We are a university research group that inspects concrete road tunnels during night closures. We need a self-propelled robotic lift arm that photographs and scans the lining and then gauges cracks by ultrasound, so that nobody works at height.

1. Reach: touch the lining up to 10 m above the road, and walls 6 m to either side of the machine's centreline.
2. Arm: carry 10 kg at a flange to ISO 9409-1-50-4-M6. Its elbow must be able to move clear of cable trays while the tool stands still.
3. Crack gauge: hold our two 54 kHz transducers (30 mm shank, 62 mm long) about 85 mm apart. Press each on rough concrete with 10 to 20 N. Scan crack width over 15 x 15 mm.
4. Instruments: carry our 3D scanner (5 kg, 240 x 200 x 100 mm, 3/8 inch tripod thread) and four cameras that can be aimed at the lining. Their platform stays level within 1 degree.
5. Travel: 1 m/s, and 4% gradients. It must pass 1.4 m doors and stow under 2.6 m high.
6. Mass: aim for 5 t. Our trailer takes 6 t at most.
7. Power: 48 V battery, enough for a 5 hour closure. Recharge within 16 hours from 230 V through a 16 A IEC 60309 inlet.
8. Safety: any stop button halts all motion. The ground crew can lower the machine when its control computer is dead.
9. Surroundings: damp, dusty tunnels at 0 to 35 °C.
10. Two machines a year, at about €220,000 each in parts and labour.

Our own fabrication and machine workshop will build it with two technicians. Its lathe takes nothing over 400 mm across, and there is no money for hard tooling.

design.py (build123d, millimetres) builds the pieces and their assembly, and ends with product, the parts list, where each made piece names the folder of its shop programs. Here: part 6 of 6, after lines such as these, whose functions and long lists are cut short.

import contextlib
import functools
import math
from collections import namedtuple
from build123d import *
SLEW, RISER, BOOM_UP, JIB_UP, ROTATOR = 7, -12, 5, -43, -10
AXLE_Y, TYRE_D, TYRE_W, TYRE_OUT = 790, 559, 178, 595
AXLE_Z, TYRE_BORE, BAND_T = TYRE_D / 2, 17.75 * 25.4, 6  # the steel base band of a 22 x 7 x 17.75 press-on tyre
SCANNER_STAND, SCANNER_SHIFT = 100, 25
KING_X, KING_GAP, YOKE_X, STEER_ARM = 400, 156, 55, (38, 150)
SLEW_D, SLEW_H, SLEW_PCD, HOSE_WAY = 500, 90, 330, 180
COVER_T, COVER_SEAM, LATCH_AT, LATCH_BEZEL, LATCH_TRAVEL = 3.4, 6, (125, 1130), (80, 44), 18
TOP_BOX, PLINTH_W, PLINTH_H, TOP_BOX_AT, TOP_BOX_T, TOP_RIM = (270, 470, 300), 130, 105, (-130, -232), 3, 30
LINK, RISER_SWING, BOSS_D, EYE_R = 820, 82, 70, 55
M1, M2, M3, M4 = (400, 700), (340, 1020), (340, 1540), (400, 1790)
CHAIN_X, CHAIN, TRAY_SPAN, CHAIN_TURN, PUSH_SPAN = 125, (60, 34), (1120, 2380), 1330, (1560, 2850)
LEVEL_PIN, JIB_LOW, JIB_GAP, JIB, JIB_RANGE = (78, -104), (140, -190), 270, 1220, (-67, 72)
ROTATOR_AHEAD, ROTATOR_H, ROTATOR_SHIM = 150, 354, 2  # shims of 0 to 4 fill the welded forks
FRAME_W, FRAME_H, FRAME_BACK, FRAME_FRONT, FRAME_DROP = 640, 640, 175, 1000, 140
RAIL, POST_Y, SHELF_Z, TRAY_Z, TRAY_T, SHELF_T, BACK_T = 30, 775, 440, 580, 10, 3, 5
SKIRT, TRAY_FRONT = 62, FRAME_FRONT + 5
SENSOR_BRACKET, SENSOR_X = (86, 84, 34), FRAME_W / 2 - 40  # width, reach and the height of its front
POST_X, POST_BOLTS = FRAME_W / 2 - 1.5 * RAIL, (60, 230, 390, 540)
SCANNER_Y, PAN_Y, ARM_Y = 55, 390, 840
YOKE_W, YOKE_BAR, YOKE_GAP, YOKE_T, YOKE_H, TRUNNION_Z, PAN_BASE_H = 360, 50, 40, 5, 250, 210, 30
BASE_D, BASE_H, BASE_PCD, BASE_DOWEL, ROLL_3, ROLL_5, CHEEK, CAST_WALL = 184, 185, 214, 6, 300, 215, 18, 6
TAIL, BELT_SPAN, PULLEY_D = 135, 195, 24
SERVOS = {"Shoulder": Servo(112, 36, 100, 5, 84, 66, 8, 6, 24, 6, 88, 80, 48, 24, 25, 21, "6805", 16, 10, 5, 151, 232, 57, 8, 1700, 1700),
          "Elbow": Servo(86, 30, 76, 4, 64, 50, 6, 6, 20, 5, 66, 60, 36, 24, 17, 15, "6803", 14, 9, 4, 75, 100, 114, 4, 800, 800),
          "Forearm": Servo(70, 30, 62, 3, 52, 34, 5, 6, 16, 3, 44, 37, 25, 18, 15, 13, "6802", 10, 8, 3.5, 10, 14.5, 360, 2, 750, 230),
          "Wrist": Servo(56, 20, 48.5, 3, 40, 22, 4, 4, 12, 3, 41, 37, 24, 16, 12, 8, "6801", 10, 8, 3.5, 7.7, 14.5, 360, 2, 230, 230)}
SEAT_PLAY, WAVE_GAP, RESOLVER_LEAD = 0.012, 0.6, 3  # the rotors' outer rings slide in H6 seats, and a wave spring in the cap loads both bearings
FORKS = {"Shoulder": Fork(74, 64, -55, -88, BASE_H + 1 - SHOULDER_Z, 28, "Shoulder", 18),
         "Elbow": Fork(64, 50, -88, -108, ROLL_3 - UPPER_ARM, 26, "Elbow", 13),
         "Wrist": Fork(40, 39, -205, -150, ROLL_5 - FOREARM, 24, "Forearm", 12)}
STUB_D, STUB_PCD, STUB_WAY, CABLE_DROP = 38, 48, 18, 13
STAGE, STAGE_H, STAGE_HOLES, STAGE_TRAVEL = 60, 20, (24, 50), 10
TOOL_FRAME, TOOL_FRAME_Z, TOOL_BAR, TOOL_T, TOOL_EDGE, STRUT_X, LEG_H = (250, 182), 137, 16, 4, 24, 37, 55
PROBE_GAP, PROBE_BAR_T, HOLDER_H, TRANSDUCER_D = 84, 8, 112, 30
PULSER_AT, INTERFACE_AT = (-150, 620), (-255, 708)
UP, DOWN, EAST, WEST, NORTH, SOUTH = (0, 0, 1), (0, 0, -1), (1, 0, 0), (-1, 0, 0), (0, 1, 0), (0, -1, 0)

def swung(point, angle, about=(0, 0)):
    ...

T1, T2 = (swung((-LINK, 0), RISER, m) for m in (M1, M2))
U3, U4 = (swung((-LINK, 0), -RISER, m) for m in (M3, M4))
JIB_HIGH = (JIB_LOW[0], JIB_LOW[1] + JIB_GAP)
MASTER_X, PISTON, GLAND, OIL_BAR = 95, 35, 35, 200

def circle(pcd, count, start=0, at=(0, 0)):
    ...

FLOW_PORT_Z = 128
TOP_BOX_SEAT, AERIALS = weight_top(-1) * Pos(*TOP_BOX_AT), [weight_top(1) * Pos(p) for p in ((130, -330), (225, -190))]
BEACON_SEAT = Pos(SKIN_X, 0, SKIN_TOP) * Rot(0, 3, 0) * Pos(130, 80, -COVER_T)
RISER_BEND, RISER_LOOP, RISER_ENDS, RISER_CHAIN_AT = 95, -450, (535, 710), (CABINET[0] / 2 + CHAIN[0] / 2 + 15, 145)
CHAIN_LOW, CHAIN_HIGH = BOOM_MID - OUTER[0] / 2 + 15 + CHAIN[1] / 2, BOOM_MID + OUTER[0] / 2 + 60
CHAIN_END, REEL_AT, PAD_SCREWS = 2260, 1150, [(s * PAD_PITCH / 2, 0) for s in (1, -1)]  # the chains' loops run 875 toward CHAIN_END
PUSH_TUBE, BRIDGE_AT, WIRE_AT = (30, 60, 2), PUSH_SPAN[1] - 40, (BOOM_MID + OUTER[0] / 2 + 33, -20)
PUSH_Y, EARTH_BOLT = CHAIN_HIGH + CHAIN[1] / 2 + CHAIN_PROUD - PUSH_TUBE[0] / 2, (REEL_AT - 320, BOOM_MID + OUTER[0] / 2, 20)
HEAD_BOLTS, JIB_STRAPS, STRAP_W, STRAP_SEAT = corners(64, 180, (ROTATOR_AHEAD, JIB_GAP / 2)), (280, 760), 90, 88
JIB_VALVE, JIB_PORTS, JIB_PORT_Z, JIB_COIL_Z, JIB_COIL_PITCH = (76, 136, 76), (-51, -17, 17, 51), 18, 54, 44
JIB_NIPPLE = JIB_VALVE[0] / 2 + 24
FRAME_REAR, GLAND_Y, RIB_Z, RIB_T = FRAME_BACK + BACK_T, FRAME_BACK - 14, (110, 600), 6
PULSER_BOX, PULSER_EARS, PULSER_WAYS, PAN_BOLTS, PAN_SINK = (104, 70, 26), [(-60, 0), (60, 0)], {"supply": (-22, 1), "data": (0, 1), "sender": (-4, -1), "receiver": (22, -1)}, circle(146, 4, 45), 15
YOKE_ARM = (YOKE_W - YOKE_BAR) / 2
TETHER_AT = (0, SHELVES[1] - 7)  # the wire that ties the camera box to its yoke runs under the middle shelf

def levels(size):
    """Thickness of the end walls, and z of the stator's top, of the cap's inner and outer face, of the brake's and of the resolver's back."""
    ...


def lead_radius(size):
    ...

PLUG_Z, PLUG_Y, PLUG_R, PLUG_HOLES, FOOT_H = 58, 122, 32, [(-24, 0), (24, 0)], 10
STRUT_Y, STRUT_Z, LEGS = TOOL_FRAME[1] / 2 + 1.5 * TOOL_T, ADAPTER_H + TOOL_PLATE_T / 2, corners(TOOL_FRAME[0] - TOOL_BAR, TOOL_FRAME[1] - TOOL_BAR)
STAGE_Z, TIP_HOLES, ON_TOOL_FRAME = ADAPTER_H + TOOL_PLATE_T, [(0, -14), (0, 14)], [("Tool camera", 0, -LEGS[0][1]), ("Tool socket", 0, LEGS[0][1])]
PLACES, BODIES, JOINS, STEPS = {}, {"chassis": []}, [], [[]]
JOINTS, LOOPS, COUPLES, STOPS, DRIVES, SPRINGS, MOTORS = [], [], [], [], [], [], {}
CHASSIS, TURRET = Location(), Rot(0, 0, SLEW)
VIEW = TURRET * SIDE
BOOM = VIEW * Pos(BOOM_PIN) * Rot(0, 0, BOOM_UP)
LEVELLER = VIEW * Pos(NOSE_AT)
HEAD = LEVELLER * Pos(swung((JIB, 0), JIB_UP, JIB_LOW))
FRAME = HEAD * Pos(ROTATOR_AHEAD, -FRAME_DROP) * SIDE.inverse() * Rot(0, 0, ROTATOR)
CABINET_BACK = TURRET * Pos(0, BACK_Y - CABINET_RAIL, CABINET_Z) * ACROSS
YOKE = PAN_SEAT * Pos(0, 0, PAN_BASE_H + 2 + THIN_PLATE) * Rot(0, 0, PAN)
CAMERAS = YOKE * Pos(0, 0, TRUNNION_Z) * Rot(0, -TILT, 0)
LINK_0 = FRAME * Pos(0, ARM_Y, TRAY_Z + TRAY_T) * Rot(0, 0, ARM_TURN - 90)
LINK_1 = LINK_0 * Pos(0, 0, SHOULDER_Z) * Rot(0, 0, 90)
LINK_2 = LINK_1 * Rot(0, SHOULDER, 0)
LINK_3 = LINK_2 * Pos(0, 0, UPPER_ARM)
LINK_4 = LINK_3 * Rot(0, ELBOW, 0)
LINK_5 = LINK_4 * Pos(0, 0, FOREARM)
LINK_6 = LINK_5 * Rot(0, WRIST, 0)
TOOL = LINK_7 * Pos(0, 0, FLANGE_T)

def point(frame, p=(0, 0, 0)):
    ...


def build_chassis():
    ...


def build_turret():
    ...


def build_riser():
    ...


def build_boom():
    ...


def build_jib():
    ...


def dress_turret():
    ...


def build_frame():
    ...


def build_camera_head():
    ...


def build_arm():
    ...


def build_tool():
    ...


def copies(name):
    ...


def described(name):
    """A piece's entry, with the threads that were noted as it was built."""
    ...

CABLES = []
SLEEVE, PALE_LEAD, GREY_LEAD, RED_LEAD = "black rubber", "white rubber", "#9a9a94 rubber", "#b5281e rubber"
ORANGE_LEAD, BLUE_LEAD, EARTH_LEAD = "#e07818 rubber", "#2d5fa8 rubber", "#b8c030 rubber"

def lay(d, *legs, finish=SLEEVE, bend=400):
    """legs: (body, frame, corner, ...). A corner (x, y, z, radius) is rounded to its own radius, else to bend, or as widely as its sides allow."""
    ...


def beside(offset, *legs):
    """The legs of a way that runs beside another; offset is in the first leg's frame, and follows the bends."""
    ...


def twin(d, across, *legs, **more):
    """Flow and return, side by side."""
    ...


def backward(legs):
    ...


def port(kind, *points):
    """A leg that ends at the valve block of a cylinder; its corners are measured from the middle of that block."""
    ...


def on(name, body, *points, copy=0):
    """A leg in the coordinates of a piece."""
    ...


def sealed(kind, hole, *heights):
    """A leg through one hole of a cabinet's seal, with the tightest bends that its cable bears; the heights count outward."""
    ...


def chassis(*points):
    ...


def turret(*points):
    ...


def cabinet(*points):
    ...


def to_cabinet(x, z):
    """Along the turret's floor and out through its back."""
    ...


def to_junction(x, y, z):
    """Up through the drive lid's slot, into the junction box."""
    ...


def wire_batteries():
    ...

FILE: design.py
def wire_chassis():
    for s, x, top in ((1, 234, 430), (-1, 198, 470)):
        lay(14, chassis((x, 530, 198), (x, 530, top), (s * 100, AXLE_Y, top), (s * 100, AXLE_Y, AXLE_Z + 80)), finish=ORANGE_LEAD, bend=110)
    lay(6, chassis((90, 450, 180), (90, 450, 260), (0, 680, 290), *to_junction(14, 731, 557)), finish=GREY_LEAD, bend=30)
    lay(5, chassis((115, 645, 150), (2, 645, 150), *to_junction(2, 731, 565)), finish=ORANGE_LEAD, bend=30)
    for s, x in ((1, -35), (-1, -50)):
        lay(4, chassis((s * 58, AXLE_Y - 29, AXLE_Z), (s * 58, 700, AXLE_Z), (x, 700, 400), (x, 740, 450), (x, 740, 540, 15), (-100, 820 - s * 10, 540), (-150, 820 - s * 10, 540)), finish=GREY_LEAD)
    lay(4, chassis((-175, SLEW_D / 2 + 22, 512), (-220, SLEW_D / 2 + 22, 512), (-220, 440, 525), (-220, 780, 525)), finish=GREY_LEAD, bend=30)
    lay(6, chassis((22, 960, 402.5), (22, 960, 450), (0, 900, 450), *to_junction(45, 749, 527)), finish=PALE_LEAD, bend=22)
    lay(6, chassis((57.5, 860, 545), (140, 860, 545)), finish=GREY_LEAD)
    lay(5, chassis((-150, 790, 560), (140, 790, 560)), finish=GREY_LEAD)

    def forward(x, z):
        return (x, -505, z), (x, 330, z), (x, 400, z)
    lay(7, chassis((SCANNER_SHIFT, -1010, 402.5), (SCANNER_SHIFT, -1010, 490), (-150, -1040, 510), (-150, -1090, 295), (-90, -1190, 190), (-130, -1140, 110), (-175, -1030, 170), (-150, -950, 460), (0, -960, 460),
                   (0, -820, 460), (-55, -560, 470), *forward(-60, 300), (-15, 690, 400), *to_junction(25, 749, 540)), finish=PALE_LEAD, bend=60)
    lay(6, chassis((-70, -700, 533), (-70, -505, 533), *forward(-70, 312), (-22, 690, 415), *to_junction(8, 749, 552)), finish=GREY_LEAD, bend=30)
    lay(4, chassis((KING_X, -AXLE_Y, 432.5), (KING_X, -AXLE_Y, 470), (270, -740, 535), (120, -505, 535), *forward(70, 270), (-20, 660, 330), (-20, 740, 440), (-20, 740, 560), (-110, 850, 560), (-150, 850, 560)),
        finish=GREY_LEAD, bend=25)
    for k, s in enumerate((-1, 1)):
        lay(10, chassis((s * 128, -762, 531), (s * 235, -745, 531), (s * 235, -880, 560), (s * 165, -900, 643), (s * 165, -834, 643)), bend=32)
        lay(10, on("Flow valve", "chassis", (0, 44, FLOW_PORT_Z), (0, 85, FLOW_PORT_Z), copy=k), chassis((s * 130, -690, 535), (9 + 5.5 * s, -660, 533)), port("Steering", (5.5 * -s, 0, 123), (5.5 * -s, 0, 16)), bend=32)
        lay(5, on("Flow valve", "chassis", (0, -36, 60), (0, -70, 50), copy=k), chassis((s * 90, -865, 530), (s * 50, -820, 530), (s * 50, -780, 530)), finish=GREY_LEAD, bend=18)

    # Through the slewing ring: the 48 V feed, the bus and the stop chain
    for hole, (side, finish) in enumerate(((-1, ORANGE_LEAD), (1, SLEEVE))):
        feed = beside((0, 8.5 * side, 0), chassis((265, 603, 180), (265, 603, 330), (90, 603, 330), (20, 400, 330), (0, -50, 330)), turret((0, -50, 640)), to_cabinet(0, 640))
        lay(16, *feed, sealed("Middle floor", hole, 117, -148), finish=finish, bend=50)
    lay(12, chassis(*to_junction(48, 731, 539)[::-1], (-30, 400, 362), (-45, -15, 362)), turret((-45, -15, 615)), to_cabinet(-28, 615), sealed("Middle floor", 2, 117, -50),
        cabinet((-25, -380, 125), (-25, -40, 125), (-25, 10, 60), (-25, 55, 60)), bend=40)
    lay(8, chassis(*to_junction(33, 731, 552)[::-1], (70, 400, 350), (35, -25, 362)), turret((35, -25, 615)), to_cabinet(26, 615), sealed("Middle floor", 3, 90, -50),
        cabinet((190, -450, 43), (190, -10, 43)), finish=ORANGE_LEAD, bend=28)


def wire_cabinet():
    for points in (((-40, -290, 80), (-290, -290, 80), (-375, -290, 105), (-375, -349, 105)), ((-350, -360, 105), (-320, -360, 105), (-320, -210, 30), (-280, -210, 30)),
                   ((-200, -155, 30), (-200, -115, 30)), ((-200, -5, 30), (-200, 55, 30)), ((-80, -60, 45), (150, -60, 45), (150, 20, 45), (177.5, 20, 45)), ((10, 240, 12), (120, 240, 12)),
                   ((10, 70, 95), (177.5, 70, 95)), ((150, 290, 20), (150, 340, 20))):
        lay(8, cabinet(*points), finish=RED_LEAD, bend=25)
    lay(12, cabinet((-40, -340, 90), (-100, -340, 90), (-100, -430, 90), (-164, -430, 90)), finish=RED_LEAD, bend=36)
    lay(12, cabinet((90, -250, 90), (90, -176, 90)), finish=RED_LEAD)
    lay(4, cabinet((-80, -180, 15), (75, -180, 15)), finish=RED_LEAD)
    lay(4, cabinet((210, -10, 20), (210, -410, 20), (-155, -410, 20)), finish=ORANGE_LEAD, bend=20)
    lay(6, cabinet((215, 360, 12), (255, 360, 12), (255, 333, 12)), finish=EARTH_LEAD, bend=20)

    # Both pumps, the valves and the ground panel
    # Under z = 780 they keep within 705 of the slewing axis, and so pass the steering valve, whose stem stands at 747 and reaches z = 740
    outside = [turret((-505, -520, 850), (-470, -485, 700), (-345, -590, 700), (-200, -650, 725), (-90, -665, 725)), *backward([to_cabinet(-90, 610)]), turret((-150, -300, 610), (-150, 130, 610), (-343, 130, 610), (-343, 130, 710))]
    for hole, start in enumerate(([(-216, -430, 90), (-260, -430, 90)], [(-40, -320, 40), (-250, -320, 40), (-260, -420, 82)])):
        lay(12, cabinet(*start), sealed("Side", hole, -70, 100 - 20 * hole), *beside((0, 13 * hole - 6.5, 0), *outside), bend=50)
    lay(8, cabinet((-40, -335, 20), (-300, -335, 20)), sealed("Left floor", 0, -60, 40), turret((-42, -680, 800), (-42, -680, 725)), *backward([to_cabinet(-42, 610)]), turret((-42, -380, 610), (-125, -330, 610), (-125, 91, 625), (-493, 91, 625), (-493, 91, 770)), bend=30)
    lay(5, turret((500, 170, 1210), (500, 170, 586), (-512, 170, 586), (-512, 110, 700), (-512, 110, 770)), bend=25)
    lay(12, turret((450, 105, 780), (450, 105, 603), (130, 105, 603), (130, -300, 603)), to_cabinet(42, 603), turret((42, -665, 725), (60, -680, 797)), sealed("Right floor", 0, 45, -630), cabinet((10, 130, 60)), bend=40)
    lay(8, turret((520, 120, 1210), (520, 120, 600), (470, 80, 600), (150, 80, 617), (150, -300, 617)), to_cabinet(60, 617), turret((60, -645, 725), (95, -660, 808)), sealed("Right floor", 1, 34, -540), cabinet((222.5, 40, 60)), bend=28)
    lay(10, turret((400, 90, 1210), (400, 90, 1105)))
    lay(5, turret((490, 55, 705), (490, 55, 735), (455, 55, 750), (455, 55, 780)))
    lay(5, ("right cover", TURRET * BEACON_SEAT, (0, 0, COVER_T), (0, 0, -120)), ("right cover", TURRET, (290, 380, 1520)), turret((260, 400, 1330), (260, 260, 1330), (300, 230, 1660), (400, 100, 1660), (400, 100, 1570)), bend=40)
    lay(5, on("Inclinometer", "lower arm", (-14, 0, 20), (-50, 10, 20), (-100, 40, 70), (-430, 0, 90)), turret((165, -330, 950), (165, 150, 740), (235, 150, 760), (235, 100, 850), (268.5, 100, 850)), finish=GREY_LEAD, bend=18)

    # Through the roof: radio stop, router, aerials, inverter, and the three looms that lie on top
    lay(6, on("Stop box", "turret", (30, 0, 35)), cabinet((-437, 440, 130), (-430, 545, 130)), sealed("Left roof", 3, 45, -60), cabinet((-290, 440, 135), (200, 320, 135), (200, 140, 90), (200, 90, 90)), finish=ORANGE_LEAD, bend=25)
    lay(6, on("Router", "turret", (0, 62.5, 16), (0, 130, 16)), cabinet((-470, 400, 170), (-450, 570, 120)), sealed("Left roof", 2, 70, -40), cabinet((-250, 450, 20), (235, 450, 20), (235, 290, 26)), finish=PALE_LEAD, bend=25)
    for hole, place in enumerate(AERIALS):
        lay(4, ("turret", TURRET * place, (0, -30, 4), (0, -80, 4)), turret((350 + 20 * hole, -560, 1905)), sealed("Right roof", 2 - hole, 60, -75 + 10 * hole), cabinet((240, 435 + 10 * hole, 90), (-60, 435 + 10 * hole, 90), (-60 - 20 * hole, 380, 85), (-60 - 20 * hole, 305, 85)), bend=16)
    for hole, (d, x, rise, end, finish) in enumerate(((12, 14, 85, [(60, 400, 30), (60, 0, 30), (130, -95, 90), (130, -164, 90)], RED_LEAD), (12, 0, 62, [(40, 400, 30), (40, -250, 30)], SLEEVE), (8, -13, 45, [(-17, 405, 60), (85, 405, 60)], SLEEVE))):
        lay(d, ("turret", TURRET * TOP_BOX_SEAT, (x, -110, PLINTH_H + 3), (x, -110, 50), (x, -330, 50)), cabinet((-220 + x, 600 + x, 15 + x), (-150, 500 + rise, 30 + x)), sealed("Middle roof", hole, rise, -40), cabinet(*end), finish=finish, bend=38)
    for k, (finish, rise, reach) in enumerate(((PALE_LEAD, 45, 265), ("#e8c020 rubber", 110, 170), (GREY_LEAD, 25, 120))):
        lay(7, sealed("Left roof", (4, 5, 0)[k], -193, 65), cabinet((-170, 530, reach), (0, 500 + rise, reach - 20), (170, 520, reach), (330 - 15 * k, 580, reach + 10)), sealed("Right roof", 5 - k, 90, -170),
            cabinet((330, 230 + 20 * k, 18), (280, 230 + 20 * k, 18)), finish=finish, bend=50)


def pipe_turret():
    """Tank, pumps and valves, and on to the steering, the slewing motor and the riser."""
    lay(20, turret((-343, 130, 1240), (-343, 130, 1095)))
    lay(12, turret((-493, 91, 1240), (-493, 91, 1005)))
    lay(10, turret((-463.5, 91, 985), (-386, 113, 1040)))
    lay(14, turret((425, 132, 780), (425, 132, 618), (180, 150, 618), (100, 155, 640), (-290, 165, 650), (-290, 280, 700), (-330, 280, 1050), (-343, 175, 1050)), bend=50)
    lay(14, turret((440, 145, 1080), (440, 260, 1080), (300, 300, 610), (140, 180, 605), (-250, 180, 605), (-250, 330, 700), (-300, 300, 1300), (-300, 195, 1300)), bend=50)
    twin(14, NORTH, turret((390, 112, 780), (390, 112, 650), (100, 112, 650), (-10, 55, 650), (-10, 55, 520)), chassis((-20, 50, 280), (-25, -505, 280), (-25, -505, 533), (-25, -700, 533)), bend=50)
    twin(12, NORTH, turret((360, 85, 780), (360, 85, 622), (60, 70, 622), (50, 25, 520)), chassis((50, 30, 350), (85, 300, 350), (85, 420, 350), (190, 430, 420), (190, 410, 512), (190, 310, 512)), bend=45)
    twin(12, NORTH, turret((285, 110, 780), (285, 110, 690), (100, 110, 690)), port("Riser", (0, 0, 100), (0, 0, 16)), bend=45)


def wire_boom():
    lower, upper = VIEW * Pos(T2) * Rot(0, 0, RISER), VIEW * Pos(M3) * Rot(0, 0, 180 - RISER)
    jib = LEVELLER * Pos(JIB_HIGH) * Rot(0, 0, JIB_UP)

    def up_the_riser(s, k):
        """From the valves, round the outside of every pivot, in lane k of side s."""
        x, y, z, lane = 290 + 20 * k, 66 - 9 * s, 690 - 16 * k, s * (84 + 16 * k)
        return [turret((x, y, 780), (x, y, z, 45), (lane, y, z, 45), (lane, -530, z + 60, 90), (lane, -530, T2[1] + 75, 60)), ("lower arm", lower, (150, 60, lane), (345, 55, lane), (460, -60, lane), (LINK - 170, -60, lane)),
                ("mid pivot", VIEW, (405, M2[1] - 90, lane, 80), (405, M3[1] + 90, lane, 80)), ("upper arm", upper, (170, -60, lane), (LINK - 170, 60, lane)), ("boom pivot", VIEW, (-530, U3[1] - 85, lane, 60))]

    def hanging_loop(*ends):
        """Up the boom pivot's back, over, and down in a free loop, which pays out the 110 that the boom's full lift takes here."""
        return "boom pivot", VIEW, *((x, y, lane, 44) for (x, lane), y in zip((ends[0], ends[1], ends[1], ends[2]), (1900, 1900, 1700, 1700)))

    def through_the_chain(s, lane, sag, out=90):
        """Under the boom, back into the chain, and out of the push tube."""
        z, r = s * CHAIN_X + lane, (CHAIN_HIGH - CHAIN_LOW) / 2
        return [("boom", BOOM, (1050, -180, z), (1660, -180, z), (1800, -180 - sag, z), (1960, -180 - sag, z), (2050, -170, z), (2250, -245, z), (2500, -245, z), (2500, CHAIN_LOW + 2, z),
                 (CHAIN_TURN - r, CHAIN_LOW + 2, z), (CHAIN_TURN - r, CHAIN_HIGH + 2, z)), ("inner boom", BOOM, (PUSH_SPAN[1] + out, CHAIN_HIGH + 2, z))]

    def nipple(way, k, out):
        """A leg from a hose nipple of the jib valve, in its front (1) or rear (-1) face."""
        return on("Jib valve", "jib", *((way * (JIB_NIPPLE + x), JIB_PORTS[k], JIB_PORT_Z) for x in (0, out)))
    for s in (1, -1):
        lay(14, *up_the_riser(s, 0), ("boom pivot", VIEW, (-530, 1510, s * 84), (-400, 1530, s * 84)), port("Lift", (0, 0, s * 84), (0, 0, s * 16)), bend=48)
        x, lane = -537 + 9 * s, 8 * s - 108
        lay(14, *up_the_riser(1, (3 - s) // 2), hanging_loop(*((x, z - 8 * s) for z in (108, 20, -68))), ("boom", VIEW, (x, 1910, -68 - 8 * s)), port("Telescope", (-90, -2, -8 * s), (-35, -2, -8 * s)), bend=44)
        lay(14, *up_the_riser(-1, (3 - s) // 2), hanging_loop(*((x, lane) for x in (-530, -440, -300))), ("boom", VIEW, (-220, 1860, lane, 90)), ("boom", BOOM, (620, -150, lane)), *through_the_chain(-1, 8 * s, 110 + 10 * s),
            ("leveller", LEVELLER, (60, 240, 8 * s - 125)), ("jib", jib, (150, 115, 8 * s - 104), (400, 65, 8 * s - 104)), *backward([nipple(-1, (5 - s) // 2, 110)]), bend=250)

    # The master's hoses hang in a loop between the riser's upper links, which pays out the 310 that the boom's full lift takes
    for s, lane in ((1, -17), (-1, -4)):
        x = MASTER_X - 6.5 * s
        lay(12, port("Master", (0, -12, -6.5 * s), (0, -350, -6.5 * s, 85)), ("boom", VIEW, (-50, 1480, x, 85), (30, 1700, x, 100), (230, 1740, x, 100), (345, 1835, x + 7, 100)), *through_the_chain(1, lane, 60, 115 - 25 * s),
            ("inner boom", BOOM, (PUSH_SPAN[1] + 115 - 25 * s, CHAIN_HIGH + 2, 25 * s)), port("Level", (265 - 25 * s, -2, -25 * s), (35, -2, -25 * s)))
    for k, s in enumerate((1, -1)):
        lay(8, nipple(-1, k, 100), ("jib", jib, (380, 66, 54 + 5 * s), (150, 70, 54 + 5 * s)), ("leveller", LEVELLER, (70, 200, 20 + 5 * s)), ("inner boom", BOOM, (3030, 120, 5 * s)), port("Level", (310, -5, -5 * s), (35, -5, -5 * s)), bend=60)
        lay(10, nipple(1, 1 + k, 110), port("Jib", (0, -80, 6 * s), (0, -12, 6 * s)), bend=40)
        lay(10, nipple(1, 3 * k, 170), ("head", HEAD, (-170, JIB_GAP / 2, 52 * s), (-20, JIB_GAP / 2, 52 * s), (40, JIB_GAP / 2, 10 * s), (ROTATOR_AHEAD - 61, JIB_GAP / 2, 10 * s)))

    # The looms leave the cabinet's top, go down and up its chain, and follow the boom to the frame
    def through_the_riser_chain(lane, rise, reach, layer=0):
        (x, z), r = RISER_CHAIN_AT, RISER_BEND - 2 + layer
        return [cabinet((x - 90, 520 + rise, reach), (x + lane, 620, z + r, 70), (x + lane, RISER_LOOP - r, z + r), (x + lane, RISER_LOOP - r, z - r)),
                ("boom pivot", CABINET_BACK, (x + lane, RISER_ENDS[1] + 110 + lane, z - r, 70))]
    lay(16, cabinet((85, 360, 55)), sealed("Middle roof", 3, -138, 80), cabinet((130, 560, 110, 50)), *through_the_riser_chain(12, 90, 150), ("boom pivot", VIEW, (-560, 2160, 230)),
        ("boom", BOOM, (130, 120, 190), (300, 30, 140)), *through_the_chain(1, 14, 90, 140), ("leveller", LEVELLER, (60, 270, 150), (290, 130, 160)), ("jib", jib, (400, 0, 145), (1050, 0, 150)), ("frame", FRAME, (185, -20, 130), (185, GLAND_Y, 130, 50), (185, GLAND_Y, 302)))
    lay(7, cabinet((222.5, 75, 110), (300, 75, 110), (300, 360, 110)), sealed("Right roof", 6, -70, 45), *through_the_riser_chain(-11, 65, 190, -7), ("boom pivot", VIEW, (-560, 2185, 190)),
        ("boom", BOOM, (160, 150, 90), (330, 90, -130), (620, -100, -135)), *through_the_chain(-1, -20, 90), ("leveller", LEVELLER, (60, 255, -150), (290, 130, -165)), ("jib", jib, (400, 0, -160), (1050, -20, -165)),
        ("frame", FRAME, (-275, -20, 220), (-288, GLAND_Y - 15, 260, 40), (-288, GLAND_Y, 430, 21), (-253, GLAND_Y, 430)))
    lay(6, sealed("Left roof", 1, -193, 60), cabinet((-160, 525, 230)), *through_the_riser_chain(-6, 40, 230), ("boom pivot", VIEW, (-570, 2140, 200)), ("boom", BOOM, (110, 110, 150), (300, 90, 0)),
        on("Inclinometer", "boom", (-60, 0, 20), (-14, 0, 20), copy=1), finish=GREY_LEAD)
    lay(6, cabinet((258, 330, 12), (317, 330, 12, 25)), sealed("Right roof", 0, -60, 50), *through_the_riser_chain(-16, 60, 110), ("boom pivot", VIEW, (-580, 2125, 215)),
        ("boom", BOOM, (100, 95, 165), (300, 75, 45), (EARTH_BOLT[0] - 60, 53.5, EARTH_BOLT[2]), (EARTH_BOLT[0] - 5, 53.5, EARTH_BOLT[2])), finish=EARTH_LEAD)
    lay(5, on("Inclinometer", "boom", (14, 0, 20), copy=1), on("Draw wire", "boom", (-14, 0, 20)), finish=GREY_LEAD)
    lay(1.5, ("boom", BOOM, (REEL_AT + 30, *WIRE_AT)), ("inner boom", BOOM, (BRIDGE_AT - 22, *WIRE_AT)), finish="stainless steel")
    lay(5, on("Inclinometer", "leveller", (14, 0, 20), (60, 0, 20), copy=2), ("leveller", LEVELLER, (82, 10, -142), (50, 160, -142)), ("jib", jib, (40, 100, -142), (330, 60, -140), (520, 135, -110), (600, 135, 40), (680, 61, STRAP_SEAT)),
        on("Inclinometer", "jib", (-14, 0, 20), copy=3), finish=GREY_LEAD, bend=60)
    for start, lane, gland in ((on("Dome camera", "jib", (-69, 0, 25), (-112, 0, 25), (-112, 0, -120), (-45, 100, -120)), 0, -220), (on("Inclinometer", "jib", (14, 0, 20), (100, 0, 20), (165, 0, 70), copy=3), 8, -185),
                               (on("Jib valve", "jib", (64, JIB_COIL_PITCH, JIB_COIL_Z + 18), (64, JIB_COIL_PITCH, JIB_COIL_Z + 45)), 16, -150)):
        lay(5, start, ("jib", jib, (900, 110 + lane, -145), (1100, lane, -150)), ("frame", FRAME, (gland, -20, 190), (gland, GLAND_Y, 190), (gland, GLAND_Y, 302)))
    lay(5, ("head", HEAD, (ROTATOR_AHEAD + 62, JIB_GAP / 2, 0), (ROTATOR_AHEAD + 95, JIB_GAP / 2, 0)), ("frame", FRAME, (90, 100, 190), (100, GLAND_Y, 250), (100, GLAND_Y, 335), (117, GLAND_Y, 335)), finish=GREY_LEAD, bend=16)


def wire_frame():
    def frame(d, *points, **more):
        lay(d, ("frame", FRAME, *points), **more)

    def net(corner, along, up, cells):
        """One cord, laced to and fro into a diamond mesh."""
        turns = [t for t in range(cells[0] * cells[1] + 1) if t % cells[0] == 0 or t % cells[1] == 0]
        frame(3, *(tuple(Vector(corner) + sum((Vector(side) * (1 - abs(t / n % 2 - 1)) for side, n in zip((along, up), cells)), Vector())) for t in turns), bend=9)
    frame(8, (-117, GLAND_Y, 360), (117, GLAND_Y, 360))
    frame(10, (150, GLAND_Y, 302), (150, GLAND_Y, 235), (165, 330, 235), (-145, 440, 230), (-145, 540, 230), bend=38)
    frame(8, (220, GLAND_Y, 302), (220, GLAND_Y, 255), (160, GLAND_Y, 215), (160, 380, 205), (70, 440, 215), (70, 530, 215), bend=30)
    frame(6, (-117, GLAND_Y, 400), (-80, GLAND_Y, 400), (-150, GLAND_Y - 14, 235), (-150, 420, 235), (12, 468, 380), (12, 468, 525), (100, 560, 520), (100, 520, 493), (100, 458, 493), finish=GREY_LEAD, bend=20)
    frame(8, (-100, 540, 380), (-100, 480, 380), (-15, 490, 400), (-15, 490, 525), (-100, 720, 520), (-100, 795, 520), bend=28)
    frame(6, (70, 530, 390), (70, 490, 390), (15, 492, 420), (15, 492, 510), (117, 610, 505), (117, 520, 493), (117, 458, 493), finish=BLUE_LEAD, bend=20)
    frame(6, (-45, 700, 300), (-22.5, 700, 300), finish=GREY_LEAD)
    frame(6, (152, 458, 493), (152, 800, 493), finish=BLUE_LEAD)
    frame(6, (-90, 900, 500), (-50, 900, 500), finish=RED_LEAD)
    frame(5, (-110, 795, 480), (-110, 700, 480), (40, 560, 480), (40, 400, 480), (80, 400, 480), finish=RED_LEAD, bend=20)
    frame(5, (-172, 795, 485), (-172, 650, 485), finish=RED_LEAD)
    frame(5, (-20, 800, 490), (-20, 740, 490), (-150, 720, 485), (-150, 650, 485), finish=GREY_LEAD, bend=20)
    frame(6, (-125, 795, 535), (-125, 700, 535), (-12, 480, 555), (-12, 480, 690), (0, PAN_Y + 33, 690), bend=22)
    frame(6, (4, SCANNER_Y + 50, 800), (4, 150, 800), (4, 150, 690), (55, 390, 630), (12, 480, 630), (12, 480, 555), (202, 570, 530), (202, 520, 493), (202, 458, 493), finish=BLUE_LEAD, bend=22)
    frame(5, (-4, SCANNER_Y + 50, 800), (-4, 150, 800), (-4, 150, 690), (-55, 390, 630), (-18, 465, 630), (-18, 465, 560), (-140, 700, 540), (-140, 795, 535), finish=RED_LEAD, bend=22)

    # The stop chain, from the left terminal box to the arm driver and to the DC supply's drivers
    frame(6, (-117, GLAND_Y, 345), (-90, GLAND_Y, 345), (-90, GLAND_Y, 280), (-160, GLAND_Y - 24, 214), (-165, 420, 214), (-190, 480, 300), (-190, 540, 300), finish=ORANGE_LEAD, bend=20)
    frame(6, (-253, GLAND_Y, 335), (-275, GLAND_Y, 335), (-260, GLAND_Y - 32, 270), (-172, GLAND_Y - 32, 238), (-168, 400, 242), (-10, 462, 380), (-10, 462, 505), (-70, 560, 515), (-192, 700, 515), (-192, 795, 515), finish=ORANGE_LEAD, bend=20)

    # The tool's interface: supply and steppers, Ethernet for itself and for the camera, and the wall contact to the arm driver
    frame(8, (-235, 753, 525), (-235, 795, 525), finish=RED_LEAD)
    for k in range(2):
        frame(6, (-215, 676 + 9 * k, 512), (-60, 676 + 9 * k, 500), (60, 676 + 9 * k, 562), (168.5 + 17 * k, 676 + 9 * k, 562), (168.5 + 17 * k, 520, 493), (168.5 + 17 * k, 458, 493), finish=BLUE_LEAD, bend=25)
    frame(5, (-240, 663, 500), (-240, 560, 510), (-90, 478, 495), (-27, 478, 495), (-27, 478, 420), (-60, 490, 340), (-60, 540, 340), finish=GREY_LEAD, bend=16)
    for k, (finish, end) in enumerate(((GREY_LEAD, [(235, 740, 482), (200, 740, 482), (200, 458, 482)]), (RED_LEAD, [(241, 640, 490), (215, 560, 478), (215, 458, 478)]))):  # the shelf scanner's data and supply
        frame(4, (SENSOR_X - 33, FRAME_FRONT + 38 + 6 * k, SHELF_Z - 4), (200, FRAME_FRONT + 38 + 6 * k, SHELF_Z - 4), (205, 1020 + 6 * k, 490), (235 + 6 * k, 985, 485), *end, finish=finish, bend=14)
    plug = TRAY_Z + TRAY_T + PLUG_Z
    frame(22, (-195, 975, 93), (-195, 1060, 93), (-320, 1060, plug), (-320, ARM_Y, plug), (-PLUG_Y - 100, ARM_Y, plug), bend=70)
    ends = [on("Camera", "cameras", (-110, 0, 27), (-29, 0, 27), copy=k) for k in range(4)] + [on("Lamp", "cameras", (-110, 0, 60), (-17, 0, 60)), on("Tilt servo", "yoke", (-90, 0, 30), (-20, 0, 30))]
    starts = [[(100 + 14 * k, 800, 500 + 8 * k), (100 + 14 * k, 750, 500 + 8 * k)] for k in range(4)] + [[(-155 - 14 * k, 795, 532 + 8 * k), (-155 - 14 * k, 760 - 8 * k, 532 + 8 * k), (-90, 745 - 8 * k, 545 + 8 * k)] for k in range(2)]
    for start, end, (u, v) in zip(starts, ends, circle(10, 6)):
        loop = beside((u, v, 0), ("frame", FRAME, (200, 660, 560), (200, 660, 900), (330, 480, 1010), (300, PAN_Y, 760)))
        lay(4, ("frame", FRAME, *start, (200 + u, 660 + v, start[0][2], 25)), *loop[1:], end)

    # The camera box's slack steel wire; an eye at each end lies under a screw of the yoke, and is crimped on after threading
    x, y, z = YOKE_GAP / 2 + YOKE_T + 1.2, YOKE_ARM - 16, TRUNNION_Z - 29
    left, right = ([(x, s * y, z), (x, s * y, z - 9), (40, s * y, z - 31), (40, s * 115, z - 31)] for s in (1, -1))
    lay(2, ("yoke", YOKE, *left), ("cameras", CAMERAS, (TETHER_AT[0], 112, TETHER_AT[1]), (TETHER_AT[0], -112, TETHER_AT[1])), ("yoke", YOKE, *right[::-1]), finish="stainless steel", bend=10)
    x, low, shelf, top = FRAME_W / 2 + 1.5, RAIL / 2, SHELF_Z + RAIL / 2, TRAY_Z + TRAY_T - SKIRT
    net((-POST_X, FRAME_FRONT + 1.5, low), (2 * POST_X, 0, 0), (0, 0, SHELF_Z - 3 - low), (15, 11))
    net((-POST_X, FRAME_FRONT + 1.5, shelf), (POST_X + SENSOR_X - SENSOR_BRACKET[0] / 2 - 5, 0, 0), (0, TRAY_FRONT - FRAME_FRONT, top + 30 - shelf), (14, 3))
    for s in (1, -1):
        run = (0, FRAME_FRONT - FRAME_REAR - 2 * RAIL, 0)
        net((s * x, FRAME_REAR + RAIL, low), run, (0, 0, shelf - low), (23, 12))
        net((s * x, FRAME_REAR + RAIL, shelf + 8), run, (0, 0, top + 30 - shelf - 8), (23, 3))


def wire_arm():
    """Each joint has a six-core lead for motor, earth and brake (ETFE wires of 0.5, 0.25 or 0.14 mm2 for 8, 4 or 2 A peak), and a screened lead of three pairs for its resolver.
    They run as a bundle through guide tubes and pivot stubs, which they fill to about half, and in two flat rows past the pitch motors."""
    def through(n, size, fork_at, start):
        """From a roll joint's guide tube, round under the cap, to the inner end of the stub."""
        f = FORKS[size]
        low, cap = -BELT_SPAN if size == "Wrist" else f.floor - CABLE_DROP, -f.half - CHEEK - (14 if size == "Wrist" else 15.5)
        return [*start, (f"link {n}", fork_at, (0, 0, low), (0, cap, low), (0, cap, 0), (0, -f.half, 0))]

    def past(n, size, link, x, row):
        s = SERVOS[size]
        gap, lane = (13 - s.h + levels(size)[-1]) / 2 - 2 * row, (s.case + s.d) / 4 - 0.5 + 2 * row
        return f"link {n}", link, (x, gap, 0), (x, gap, lane), (x, -2 * row, lane)

    def packed(leads, *rings):
        """Where each lead lies in a bundle: a joint's number is its motor's lead, and the negative its resolver's."""
        return dict(zip(leads, (p for ring in rings for p in circle(*ring))))
    ways = [through(1, "Shoulder", LINK_1, [("frame", LINK_0, (0, PLUG_Y, PLUG_Z - 2), (0, 0, PLUG_Z - 2))]), through(3, "Elbow", LINK_3, [("link 2", LINK_2, (0, 0, 170))]),
            through(5, "Wrist", LINK_5, [("link 4", LINK_4, (0, 0, 105))])]
    bundles = [{n: (u, 0, v) for n, (u, v) in packed((2, 3, 4, 5, -2, -3, 6, -4, -5, 7, -6, -7), (5.4, 3, 90), (13.8, 9, 30)).items()},
               {n: (*p, 0) for n, p in packed((4, 5, -4, 6, -5, 7, -6, -7), (0, 1), (8.6, 7)).items()}, {n: (*p, 0) for n, p in packed((6, 7, -7, -6), (5.4, 4, -45)).items()}]
    for n, (size, body, at) in MOTORS.items():
        s, r, (_, top, *_, end) = SERVOS[size], lead_radius(size), levels(size)
        for row, d, stop in ((1, s.lead, top - s.stack), (-1, RESOLVER_LEAD, end)):
            legs, back, aside_by = [], end - 3 * d, 0 if row > 0 else s.lead + 1.5
            for k, (way, places) in enumerate(zip(ways, bundles)):
                if row * n in places:
                    legs += beside(places[row * n], *way)[:2 if n == 6 and k == 2 else None]
                if k < 2 and n > 2 * k + 2:
                    legs.append(past(2 * k + 2, *(("Shoulder", LINK_2), ("Elbow", LINK_4))[k], 4.2 * (k + 5 - n), row))
            if n == 6:
                legs[-1] = "link 5", LINK_5, (1.9 * row, -1.9, -BELT_SPAN - 45)
            legs += {1: [("frame", LINK_0, (3 * row, PLUG_Y, PLUG_Z + 8.5), (3 * row, 70, PLUG_Z + 8.5))], 2: [(body, at, (4.3 * row, 0, back))], 4: [(body, at, (2.7 * row, 0, back))],
                     7: [(body, LINK_6, (2 * row, -30, -2), (2 * row, -11, -20.5))]}.get(n, [])
            spot = swung((0, r), math.degrees(aside_by / r))
            lay(d, *legs, (body, at, (*spot, back - 15 * (n in (3, 5))), (*spot, stop)), finish=RED_LEAD if row > 0 else GREY_LEAD, bend=3 * d)
    board = on("Sensor board", "link 3", (0, 35, 10), (0, 75, 10))

    # Outside the arm, in two hanging loops: one pays out for the upper arm's roll, the other for the base's
    lay(4, board, ("link 2", LINK_2, (-220, -135, 65), (-115, -140, -10)), ("link 1", LINK_1, (0, -135, 30), (70, -125, -110)),
        ("frame", FRAME, (-160, 1030, 640), (-160, 1030, 420), (0, 1030, 420), (0, 1030, 520), (0, 980, 520)), bend=60)

def wire_tool():
    def tool(*points, body="link 7"):
        return body, TOOL, *points
    (x, y), low, foot = LEGS[0], TOOL_FRAME_Z + TOOL_T + 10, TOOL_FRAME_Z + TOOL_T + LEG_H + 12

    def hanging(shift):
        return (-400 - shift, ARM_Y, 700), (-470 - shift, ARM_Y, -30 - shift), (-350 - shift, ARM_Y - 140, -30 - shift)
    lay(14, tool((0, y + 13, low + 5), (0, y + 90, low + 5)), ("frame", FRAME, *hanging(0), (-370, INTERFACE_AT[1], 510), (INTERFACE_AT[0] - 40, INTERFACE_AT[1], 510)), finish="#c9c4b4 rubber")
    for s, hole in ((1, PULSER_AT[0] + PULSER_WAYS["sender"][0]), (-1, PULSER_AT[0] + PULSER_WAYS["receiver"][0])):
        out = STAGE_Z + 2 * STAGE_H + PROBE_BAR_T + HOLDER_H - 12
        lay(4, tool((s * (PROBE_GAP + TRANSDUCER_D) / 2, 0, out), (s * 88, 0, out), body="sender" if s > 0 else "receiver"), tool((s * 80, 50, out + 5), (s * 14, y + 60, out + 10)),
            ("frame", FRAME, *hanging(15 + 3 * s), (-345, 530 + 10 * s, 485, 20), (hole, 530 + 10 * s, 485, 20), (hole, 590, 485)))
    lay(3, tool((-18, y, low), (-85, y - 10, low), (-85, 0, low - 10), (-85, 0, STAGE_Z + 35)), bend=12)
    lay(3, tool((18, y - 6, low), (95, y - 20, low), (95, -50, low - 45), (20, -125, 95)), tool((0, -125, 65), (0, -95, 65), body="tool x"), bend=20)
    lay(3, tool((18, y + 5, low), (102, y - 5, low), (102, -y, low), (17, -y, low)), bend=15)
    lay(3, tool((0, y - 13, low + 5), (10, 45, low - 25)), tool((0, 25, low - 10), (0, 8, low - 10), body="tool y"))
    for s in (1, -1):
        lay(3, tool((s * 18, y, low + 14), (s * 50, y, low + 14), (s * 70, y, foot), (s * (x - 14), y, foot)), finish=RED_LEAD)
        lay(3, tool((s * x, y - 10, foot), (s * x, 10 - y, foot)), finish=RED_LEAD)
    lay(3, tool((x - 14, -y, foot), (14 - x, -y, foot)), finish=RED_LEAD)
    lay(4, on("Arm laser", "link 5", (0, -25, 18), (0, -70, 25)), ("link 5", LINK_5, (-60, 110, -40), (-20, 130, 130)), tool((40, y + 70, 70), (13, y + 50, low), (13, y + 13, low)))


if __name__ == "__main__":
    wheels = build_chassis()
    for build in (build_turret, build_riser, build_boom, build_jib, dress_turret, build_frame, build_arm, build_tool, build_camera_head,
                  wire_batteries, wire_chassis, wire_cabinet, pipe_turret, wire_boom, wire_frame, wire_arm, wire_tool):
        build()
    assembly = Compound(children=[
        *copies("Mid floor"),  # Mid floor
        *copies("Mid side"),  # Mid side
        *copies("Rear bulkhead"),  # Rear bulkhead
        *copies("Front bulkhead"),  # Front bulkhead
        *copies("Deck"),  # Deck
        *copies("Drive side"),  # Drive side
        *copies("Corner post"),  # Corner post
        *copies("Chassis ear"),  # Chassis ear
        *copies("Drive floor"),  # Drive floor
        *copies("Drive end plate"),  # Drive end plate
        *copies("Tail side"),  # Tail side
        *copies("Box ledge"),  # Box ledge
        *copies("Box ramp"),  # Box ramp
        *copies("Axle beam"),  # Axle beam
        *copies("Steering lug"),  # Steering lug
        *copies("Tail end plate"),  # Tail end plate
        *copies("Scanner stand"),  # Scanner stand
        *copies("Axle lug"),  # Axle lug
        *copies("King boss"),  # King boss
        *copies("Axle gusset"),  # Axle gusset
        *copies("Large bush"),  # Large bush
        *copies("Encoder arm"),  # Encoder arm
        *copies("Steering encoder"),  # Steering encoder
        *copies("Screw M4x12"),  # Screw M4x12
        *copies("Safety scanner"),  # Safety scanner
        *copies("Scanner hood"),  # Scanner hood
        *copies("Battery isolator"),  # Battery isolator
        *copies("Mains inlet"),  # Mains inlet
        *copies("Screw M6x16"),  # Screw M6x16
        *copies("Charger"),  # Charger
        *copies("Screw M8x35"),  # Screw M8x35
        *copies("Traction controller"),  # Traction controller
        *copies("Screw M6x30"),  # Screw M6x30
        *copies("Contactor"),  # Contactor
        *copies("Fuse box"),  # Fuse box
        *copies("Yoke plate"),  # Yoke plate
        *copies("Yoke lug"),  # Yoke lug
        *copies("Steering arm"),  # Steering arm
        *copies("Clevis post"),  # Clevis post
        *copies("Tie post"),  # Tie post
        *copies("Clevis strap"),  # Clevis strap
        *copies("Spindle"),  # Spindle
        *copies("Idler hub"),  # Idler hub
        *copies("Bolt M16x35"),  # Bolt M16x35
        *copies("King pin"),  # King pin
        *copies("Large keeper"),  # Large keeper
        *copies("Bolt M8x16"),  # Bolt M8x16
        *copies("Drive motor"),  # Drive motor
        *copies("Drive hub"),  # Drive hub
        *copies("Position magnet"),  # Position magnet
        *copies("Tie rod"),  # Tie rod
        *copies("Tie pin"),  # Tie pin
        *copies("Shoulder screw"),  # Shoulder screw
        *copies("Steering barrel"),  # Steering barrel
        *copies("Steering rod"),  # Steering rod
        *copies("Small keeper"),  # Small keeper
        *copies("Wheel rim"),  # Wheel rim
        *copies("Wheel disc"),  # Wheel disc
        *copies("Tyre band"),  # Tyre band
        *copies("Tyre"),  # Tyre
        *copies("Drive lid"),  # Drive lid
        *copies("Edge guard"),  # Edge guard
        *copies("Junction box"),  # Junction box
        *copies("Encoder interface"),  # Encoder interface
        *copies("Reflector laser"),  # Reflector laser
        *copies("Tail lid"),  # Tail lid
        *copies("Steering valve"),  # Steering valve
        *copies("Flow valve"),  # Flow valve
        *copies("Screw M8x25"),  # Screw M8x25
        *copies("Right battery box"),  # Right battery box
        *copies("Battery floor"),  # Battery floor
        *copies("Battery wall"),  # Battery wall
        *copies("Battery cleat"),  # Battery cleat
        *copies("Hinge plate"),  # Hinge plate
        *copies("Box ear"),  # Box ear
        *copies("Box tab"),  # Box tab
        *copies("Box handle"),  # Box handle
        *copies("Battery grommet"),  # Battery grommet
        *copies("Lock pin"),  # Lock pin
        *copies("Battery"),  # Battery
        *copies("Battery bar"),  # Battery bar
        *copies("Battery fuse"),  # Battery fuse
        *copies("Battery lid"),  # Battery lid
        *copies("Lid liner"),  # Lid liner
        *copies("Left battery box"),  # Left battery box
        *copies("Slew housing"),  # Slew housing
        *copies("Slew ring"),  # Slew ring
        *copies("Turret plate"),  # Turret plate
        *copies("Turret stop"),  # Turret stop
        *copies("Cylinder lug"),  # Cylinder lug
        *copies("Turret wall"),  # Turret wall
        *copies("Turret back"),  # Turret back
        *copies("Cabinet rail"),  # Cabinet rail
        *copies("Right bulkhead"),  # Right bulkhead
        *copies("Left bulkhead"),  # Left bulkhead
        *copies("Cover post"),  # Cover post
        *copies("Cover hinge foot"),  # Cover hinge foot
        *copies("Cover hinge leaf"),  # Cover hinge leaf
        *copies("Dowel 20x50"),  # Dowel 20x50
        *copies("Bolt M20x45"),  # Bolt M20x45
        *copies("Turret boss"),  # Turret boss
        *copies("Riser boss"),  # Riser boss
        *copies("Riser link"),  # Riser link
        *copies("Lower arm"),  # Lower arm
        *copies("Long web"),  # Long web
        *copies("Short web"),  # Short web
        *copies("Inclinometer"),  # Inclinometer
        *copies("Screw M5x12"),  # Screw M5x12
        *copies("Riser barrel"),  # Riser barrel
        *copies("Riser rod"),  # Riser rod
        *copies("Lug pin"),  # Lug pin
        *copies("Timing boss"),  # Timing boss
        *copies("Timing link"),  # Timing link
        *copies("Turret pin"),  # Turret pin
        *copies("Boom pivot back"),  # Boom pivot back
        *copies("Master lug"),  # Master lug
        *copies("Master web"),  # Master web
        *copies("Boom pivot side"),  # Boom pivot side
        *copies("Pivot shelf"),  # Pivot shelf
        *copies("Chain lug"),  # Chain lug
        *copies("Upper arm plate"),  # Upper arm plate
        *copies("Riser pin"),  # Riser pin
        *copies("Link boss"),  # Link boss
        *copies("Heavy bush"),  # Heavy bush
        *copies("Lift barrel"),  # Lift barrel
        *copies("Lift rod"),  # Lift rod
        *copies("Master barrel"),  # Master barrel
        *copies("Master rod"),  # Master rod
        *copies("Foot pin"),  # Foot pin
        *copies("Heavy keeper"),  # Heavy keeper
        *copies("Master pin"),  # Master pin
        *copies("Mid pivot front"),  # Mid pivot front
        *copies("Mid pivot side"),  # Mid pivot side
        *copies("Outer boom"),  # Outer boom
        *copies("Boom cheek"),  # Boom cheek
        *copies("Boom lug"),  # Boom lug
        *copies("Chain tray"),  # Chain tray
        *copies("Mouth collar"),  # Mouth collar
        *copies("Boom chain"),  # Boom chain
        *copies("Chain end"),  # Chain end
        *copies("Screw M6x12"),  # Screw M6x12
        *copies("Inner boom"),  # Inner boom
        *copies("Nose plate"),  # Nose plate
        *copies("Nose boss"),  # Nose boss
        *copies("Push bridge"),  # Push bridge
        *copies("Push tube"),  # Push tube
        *copies("Push lug"),  # Push lug
        *copies("Wire anchor"),  # Wire anchor
        *copies("Small bush"),  # Small bush
        *copies("Pad shim"),  # Pad shim
        *copies("Wear pad"),  # Wear pad
        *copies("Telescope barrel"),  # Telescope barrel
        *copies("Telescope rod"),  # Telescope rod
        *copies("Nose guide"),  # Nose guide
        *copies("Level barrel"),  # Level barrel
        *copies("Level rod"),  # Level rod
        *copies("Inner pin"),  # Inner pin
        *copies("Long spring pin"),  # Long spring pin
        *copies("Boom pin"),  # Boom pin
        *copies("Draw wire"),  # Draw wire
        *copies("Jib boss"),  # Jib boss
        *copies("Leveller plate"),  # Leveller plate
        *copies("Stub boss"),  # Stub boss
        *copies("Leveller pin"),  # Leveller pin
        *copies("Jib barrel"),  # Jib barrel
        *copies("Jib rod"),  # Jib rod
        *copies("Jib tube"),  # Jib tube
        *copies("Jib link"),  # Jib link
        *copies("Jib sleeve"),  # Jib sleeve
        *copies("Jib strap"),  # Jib strap
        *copies("Camera post"),  # Camera post
        *copies("Camera seat"),  # Camera seat
        *copies("Dome camera"),  # Dome camera
        *copies("Jib valve"),  # Jib valve
        *copies("Jib pin"),  # Jib pin
        *copies("Nut M8"),  # Nut M8
        *copies("Head plate"),  # Head plate
        *copies("Rotator body"),  # Rotator body
        *copies("Rotator shaft"),  # Rotator shaft
        *copies("Body shim"),  # Body shim
        *copies("Bolt M12x30"),  # Bolt M12x30
        *copies("Oil tank"),  # Oil tank
        *copies("Pump unit"),  # Pump unit
        *copies("Auxiliary pump"),  # Auxiliary pump
        *copies("Left counterweight"),  # Left counterweight
        *copies("Bolt M20x110"),  # Bolt M20x110
        *copies("Ground panel"),  # Ground panel
        *copies("Valve block"),  # Valve block
        *copies("Tilt switch"),  # Tilt switch
        *copies("Right counterweight"),  # Right counterweight
        *copies("Aerial"),  # Aerial
        *copies("Stop button"),  # Stop button
        *copies("Cabinet body"),  # Cabinet body
        *copies("Cabinet end"),  # Cabinet end
        *copies("Cabinet lip"),  # Cabinet lip
        *copies("Door hinge foot"),  # Door hinge foot
        *copies("Left roof seal"),  # Left roof seal
        *copies("Middle roof seal"),  # Middle roof seal
        *copies("Right roof seal"),  # Right roof seal
        *copies("Left floor seal"),  # Left floor seal
        *copies("Middle floor seal"),  # Middle floor seal
        *copies("Right floor seal"),  # Right floor seal
        *copies("Side seal"),  # Side seal
        *copies("Main switch"),  # Main switch
        *copies("Main controller"),  # Main controller
        *copies("Network switch"),  # Network switch
        *copies("Screw M4x10"),  # Screw M4x10
        *copies("Converter"),  # Converter
        *copies("Safety relay"),  # Safety relay
        *copies("Fuse block"),  # Fuse block
        *copies("Mains panel"),  # Mains panel
        *copies("Router"),  # Router
        *copies("Stop box"),  # Stop box
        *copies("Nut M6"),  # Nut M6
        *copies("Chain guide"),  # Chain guide
        *copies("Bolt M8x55"),  # Bolt M8x55
        *copies("Riser chain"),  # Riser chain
        *copies("Door seal"),  # Door seal
        *copies("Cabinet door"),  # Cabinet door
        *copies("Door hinge leaf"),  # Door hinge leaf
        *copies("Lock case"),  # Lock case
        *copies("Lock spindle"),  # Lock spindle
        *copies("Lock cam"),  # Lock cam
        *copies("Cam washer"),  # Cam washer
        *copies("Left cover"),  # Left cover
        *copies("Latch case"),  # Latch case
        *copies("Latch bolt"),  # Latch bolt
        *copies("Right cover"),  # Right cover
        *copies("Beacon"),  # Beacon
        *copies("Top box plinth"),  # Top box plinth
        *copies("Top box tray"),  # Top box tray
        *copies("Top box side"),  # Top box side
        *copies("Inverter"),  # Inverter
        *copies("Top box lid"),  # Top box lid
        *copies("Frame back"),  # Frame back
        *copies("Frame ear"),  # Frame ear
        *copies("Level rib"),  # Level rib
        *copies("Upright rib"),  # Upright rib
        *copies("Frame grommet"),  # Frame grommet
        *copies("Terminal box"),  # Terminal box
        *copies("Shaft shim"),  # Shaft shim
        *copies("Screw M10x30"),  # Screw M10x30
        *copies("Frame post"),  # Frame post
        *copies("Side rail"),  # Side rail
        *copies("Cross rail"),  # Cross rail
        *copies("Floor plate"),  # Floor plate
        *copies("Shelf plate"),  # Shelf plate
        *copies("Sensor bracket"),  # Sensor bracket
        *copies("Shelf scanner"),  # Shelf scanner
        *copies("Vision computer"),  # Vision computer
        *copies("DC supply"),  # DC supply
        *copies("Tool interface"),  # Tool interface
        *copies("Tower computer"),  # Tower computer
        *copies("Arm driver"),  # Arm driver
        *copies("Pulser box"),  # Pulser box
        *copies("Pulser board"),  # Pulser board
        *copies("Tapping screw"),  # Tapping screw
        *copies("Pulser lid"),  # Pulser lid
        *copies("Arm tray"),  # Arm tray
        *copies("Camera deck"),  # Camera deck
        *copies("Profile scanner"),  # Profile scanner
        *copies("Tripod screw"),  # Tripod screw
        *copies("Deck grommet"),  # Deck grommet
        *copies("Arm base"),  # Arm base
        *copies("Arm plug"),  # Arm plug
        *copies("Shoulder rotor shaft"),  # Shoulder rotor shaft
        *copies("Shoulder rotor"),  # Shoulder rotor
        *copies("6805 outer ring"),  # 6805 outer ring
        *copies("6805 inner ring"),  # 6805 inner ring
        *copies("6805 wave spring"),  # 6805 wave spring
        *copies("Shoulder motor case"),  # Shoulder motor case
        *copies("Shoulder stator"),  # Shoulder stator
        *copies("Shoulder motor cap"),  # Shoulder motor cap
        *copies("Short spring pin"),  # Short spring pin
        *copies("Shoulder brake"),  # Shoulder brake
        *copies("Shoulder brake disc"),  # Shoulder brake disc
        *copies("Shoulder resolver"),  # Shoulder resolver
        *copies("Shoulder resolver rotor"),  # Shoulder resolver rotor
        *copies("Screw M3x35"),  # Screw M3x35
        *copies("Shoulder circular spline"),  # Shoulder circular spline
        *copies("Shoulder flexspline"),  # Shoulder flexspline
        *copies("Shoulder wave generator"),  # Shoulder wave generator
        *copies("Shoulder pilot"),  # Shoulder pilot
        *copies("Shoulder guide tube"),  # Shoulder guide tube
        *copies("Dowel 6x24"),  # Dowel 6x24
        *copies("Screw M5x50"),  # Screw M5x50
        *copies("Shoulder fork"),  # Shoulder fork
        *copies("Upper arm"),  # Upper arm
        *copies("Elbow rotor shaft"),  # Elbow rotor shaft
        *copies("Elbow rotor"),  # Elbow rotor
        *copies("6803 outer ring"),  # 6803 outer ring
        *copies("6803 inner ring"),  # 6803 inner ring
        *copies("6803 wave spring"),  # 6803 wave spring
        *copies("Elbow motor case"),  # Elbow motor case
        *copies("Elbow stator"),  # Elbow stator
        *copies("Elbow motor cap"),  # Elbow motor cap
        *copies("Elbow brake"),  # Elbow brake
        *copies("Elbow brake disc"),  # Elbow brake disc
        *copies("Elbow resolver"),  # Elbow resolver
        *copies("Elbow resolver rotor"),  # Elbow resolver rotor
        *copies("Screw M3x30"),  # Screw M3x30
        *copies("Elbow circular spline"),  # Elbow circular spline
        *copies("Elbow flexspline"),  # Elbow flexspline
        *copies("Elbow wave generator"),  # Elbow wave generator
        *copies("Elbow pilot"),  # Elbow pilot
        *copies("Elbow guide tube"),  # Elbow guide tube
        *copies("Dowel 5x20"),  # Dowel 5x20
        *copies("Screw M4x40"),  # Screw M4x40
        *copies("Pivot stub"),  # Pivot stub
        *copies("Shoulder cap"),  # Shoulder cap
        *copies("Screw M3x12"),  # Screw M3x12
        *copies("Elbow fork"),  # Elbow fork
        *copies("Forearm"),  # Forearm
        *copies("Forearm rotor shaft"),  # Forearm rotor shaft
        *copies("Forearm rotor"),  # Forearm rotor
        *copies("6802 outer ring"),  # 6802 outer ring
        *copies("6802 inner ring"),  # 6802 inner ring
        *copies("6802 wave spring"),  # 6802 wave spring
        *copies("Forearm motor case"),  # Forearm motor case
        *copies("Forearm stator"),  # Forearm stator
        *copies("Forearm motor cap"),  # Forearm motor cap
        *copies("Forearm brake"),  # Forearm brake
        *copies("Forearm brake disc"),  # Forearm brake disc
        *copies("Forearm resolver"),  # Forearm resolver
        *copies("Forearm resolver rotor"),  # Forearm resolver rotor
        *copies("Screw M3x25"),  # Screw M3x25
        *copies("Forearm circular spline"),  # Forearm circular spline
        *copies("Forearm flexspline"),  # Forearm flexspline
        *copies("Forearm wave generator"),  # Forearm wave generator
        *copies("Forearm pilot"),  # Forearm pilot
        *copies("Forearm guide tube"),  # Forearm guide tube
        *copies("Screw M3x40"),  # Screw M3x40
        *copies("Elbow cap"),  # Elbow cap
        *copies("Sensor board"),  # Sensor board
        *copies("Wrist fork"),  # Wrist fork
        *copies("Screw M5x20"),  # Screw M5x20
        *copies("Wrist rotor shaft"),  # Wrist rotor shaft
        *copies("Wrist rotor"),  # Wrist rotor
        *copies("6801 outer ring"),  # 6801 outer ring
        *copies("6801 inner ring"),  # 6801 inner ring
        *copies("6801 wave spring"),  # 6801 wave spring
        *copies("Wrist motor case"),  # Wrist motor case
        *copies("Wrist stator"),  # Wrist stator
        *copies("Wrist motor cap"),  # Wrist motor cap
        *copies("Wrist brake"),  # Wrist brake
        *copies("Wrist brake disc"),  # Wrist brake disc
        *copies("Wrist resolver"),  # Wrist resolver
        *copies("Wrist resolver rotor"),  # Wrist resolver rotor
        *copies("Pulley"),  # Pulley
        *copies("Set screw"),  # Set screw
        *copies("Input plate"),  # Input plate
        *copies("Input shaft"),  # Input shaft
        *copies("Wrist circular spline"),  # Wrist circular spline
        *copies("Wrist flexspline"),  # Wrist flexspline
        *copies("Wrist wave generator"),  # Wrist wave generator
        *copies("Screw M3x20"),  # Screw M3x20
        *copies("Screw M3x16"),  # Screw M3x16
        *copies("Belt"),  # Belt
        *copies("Wrist body"),  # Wrist body
        *copies("Dowel 3x12"),  # Dowel 3x12
        *copies("Wrist cap"),  # Wrist cap
        *copies("Arm laser"),  # Arm laser
        *copies("Wrist tail"),  # Wrist tail
        *copies("Tool flange"),  # Tool flange
        *copies("Dowel 6x30"),  # Dowel 6x30
        *copies("Tool adapter"),  # Tool adapter
        *copies("Tool plate"),  # Tool plate
        *copies("Tool body"),  # Tool body
        *copies("Stage base"),  # Stage base
        *copies("Stage slide"),  # Stage slide
        *copies("Probe bar"),  # Probe bar
        *copies("Probe post"),  # Probe post
        *copies("Probe spring"),  # Probe spring
        *copies("Probe holder"),  # Probe holder
        *copies("Probe cushion"),  # Probe cushion
        *copies("Screw M4x16"),  # Screw M4x16
        *copies("Transducer"),  # Transducer
        *copies("Width tip"),  # Width tip
        *copies("Tip plunger"),  # Tip plunger
        *copies("Tool frame"),  # Tool frame
        *copies("Foot spacer"),  # Foot spacer
        *copies("Foot switch"),  # Foot switch
        *copies("Foot plunger"),  # Foot plunger
        *copies("Tool camera"),  # Tool camera
        *copies("Tool socket"),  # Tool socket
        *copies("Pan base"),  # Pan base
        *copies("Pan servo"),  # Pan servo
        *copies("Pan output"),  # Pan output
        *copies("Pan hub"),  # Pan hub
        *copies("Yoke frame"),  # Yoke frame
        *copies("Yoke foot"),  # Yoke foot
        *copies("Trunnion block"),  # Trunnion block
        *copies("Tilt servo"),  # Tilt servo
        *copies("Tilt output"),  # Tilt output
        *copies("Trunnion"),  # Trunnion
        *copies("Camera box side"),  # Camera box side
        *copies("Camera shelf"),  # Camera shelf
        *copies("Camera"),  # Camera
        *copies("Lamp"),  # Lamp
        *copies("Star knob"),  # Star knob
    ])

    product = {
        "name": "Tunnel inspection robot",
        "yearly": 2,
        "pieces": {name: described(name) for name in PLACES},
        "bodies": BODIES, "joins": JOINS, "joints": JOINTS, "loops": LOOPS, "couples": COUPLES, "stops": STOPS, "drives": DRIVES, "springs": SPRINGS, "order": STEPS[0],
        # Rails. 48 V, 350 Ah: eight batteries in series, with a 400 A fuse in each box, then the lockable isolator and the fuse box, all on 95 mm2 (341 A with all loads on). From it go 325 A on 70 mm2
        #   through the traction contactor to the traction controller, the charger's lead, and a feed (250 A fuse, 70 mm2, 201 A) through the slewing ring to the cabinet's fuse block.
        #   Charging, 230 V, 7 A: mains inlet on the drive end plate, a cord of 3 x 1.5 mm2, charger; the cord's earth core bonds the charger's case, and so the chassis.
        #   24 V, 2 x 20 A: fuse block, main switch, converters; for main controller, valves, lasers, encoders, switch, safety relay and the inverter contactor's coil. The router is fed by its Ethernet lead.
        #   230 V, 13 A: fuse block, inverter contactor (it drops with the main switch), inverter in the top box, mains panel (16 A breaker, 30 mA RCD), boom loom, terminal box;
        #   for arm driver, tower computer and DC supply. The yellow-green lead earths the cabinet and the boom.
        #   24 V 15 A, 19 V 3 A, 12 V 8 A: the frame's DC supply; for pan, tilt, stages, lamp, pulser, tool interface, 3D scanner and vision computer.   5 V 1 A: tool interface; for the arm laser.
        # Wheel motors (2 x 70 A) and their brakes: traction controller, orange leads. Wheel, steering and slewing encoders: encoder interface, grey leads, junction box, chassis loom.
        # Pump (110 A): pump contactor, two black leads from the cabinet's side. Lowering pump (48 V, its own 30 A fuse): a key switch on the ground panel.
        # Valves, tilt switch, inclinometers, draw wire, jib valve and rotator encoder: main controller, by the valve loom and the CAN leads.
        # Emergency lowering needs neither controller nor 24 V rail: the ground panel takes 48 V from the lowering pump's terminal, and feeds the valve block's coils by a lead of its own. Each valve has a hand override too.
        # Stop buttons, radio stop and both safety scanners: the two channels of the safety relay. It drops the traction and pump contactors and, by a lead of its own along the boom and the left terminal box,
        #   the safe torque off of the arm driver and of the DC supply's pan, tilt and stage drivers. The brakes and the cylinders' holding valves then hold every axis, and the controllers stay on.
        #   A third contact in both stop buttons and the radio stop drops the ground panel's two relays, which cut the lowering pump and the panel's valve feed. The radio receiver runs off the panel's converter;
        #   both circuits use cores of the stop leads, through the base of the safety relay.
        # Arm motors 1 to 7 (8 A peak) and brakes: arm driver, black lead to the arm plug, then a red lead to each; resolvers: a grey screened lead to each. The driver keeps the turn counts on a battery.
        # Pan and tilt servos and lamp: DC supply. Cameras, 3D scanner and dome camera: vision computer and switch. Shelf scanner: data and 24 V from the switch's terminals.
        # Stages, foot switches, width tip, arm laser and tool camera: tool socket, pale loom, tool interface; from there to the DC supply's stepper drivers, to the switch (PoE for the camera) and to the arm driver's contact input.
        # Transducers: pulser board, two coaxial leads; the board reports by RS-485 to the vision computer.
        # Oil, 200 bar: tank, pump, valve block, and back. A pair of hoses goes to the slewing motor and to the riser, lift and telescope cylinders; pressure and return go to the steering and jib valves.
        #   The jib valve works jib and rotator, and trims the closed circuit between master and level cylinders. The thin black cords are the net round the frame.
        "cables": CABLES,
        "tolerances": {"together": [["Arm tray", "Arm base"]]},  # the holes of their two dowels are reamed through both at assembly
        "rolls": {"along": [0, 1, 0], "wheels": wheels},
        "tools": [{"on": "Tool flange-1", "at": point(TOOL), "payload_kg": 10}],
        "show": [{"move": {"left steer": 15}, "seconds": 0.4},
                 {"move": {"left steer": 0, "roll": 1400}, "seconds": 1.2},
                 {"move": {"slew": 20, "riser": 45, "boom": 30, "level": -30, "jib": 45, "pan": 25, "tilt": -30}, "seconds": 2},
                 {"move": {"telescope": 1100, "rotator": -20, "arm 1": 15, "arm 2": 70, "arm 3": 20, "arm 4": -75, "arm 5": -20, "arm 6": -85, "arm 7": 45}, "seconds": 2},
                 {"move": {"tool x": 8, "tool y": -8}, "seconds": 0.8}],
        "spec": {"grams": 5000000, "volts": 48},
    }
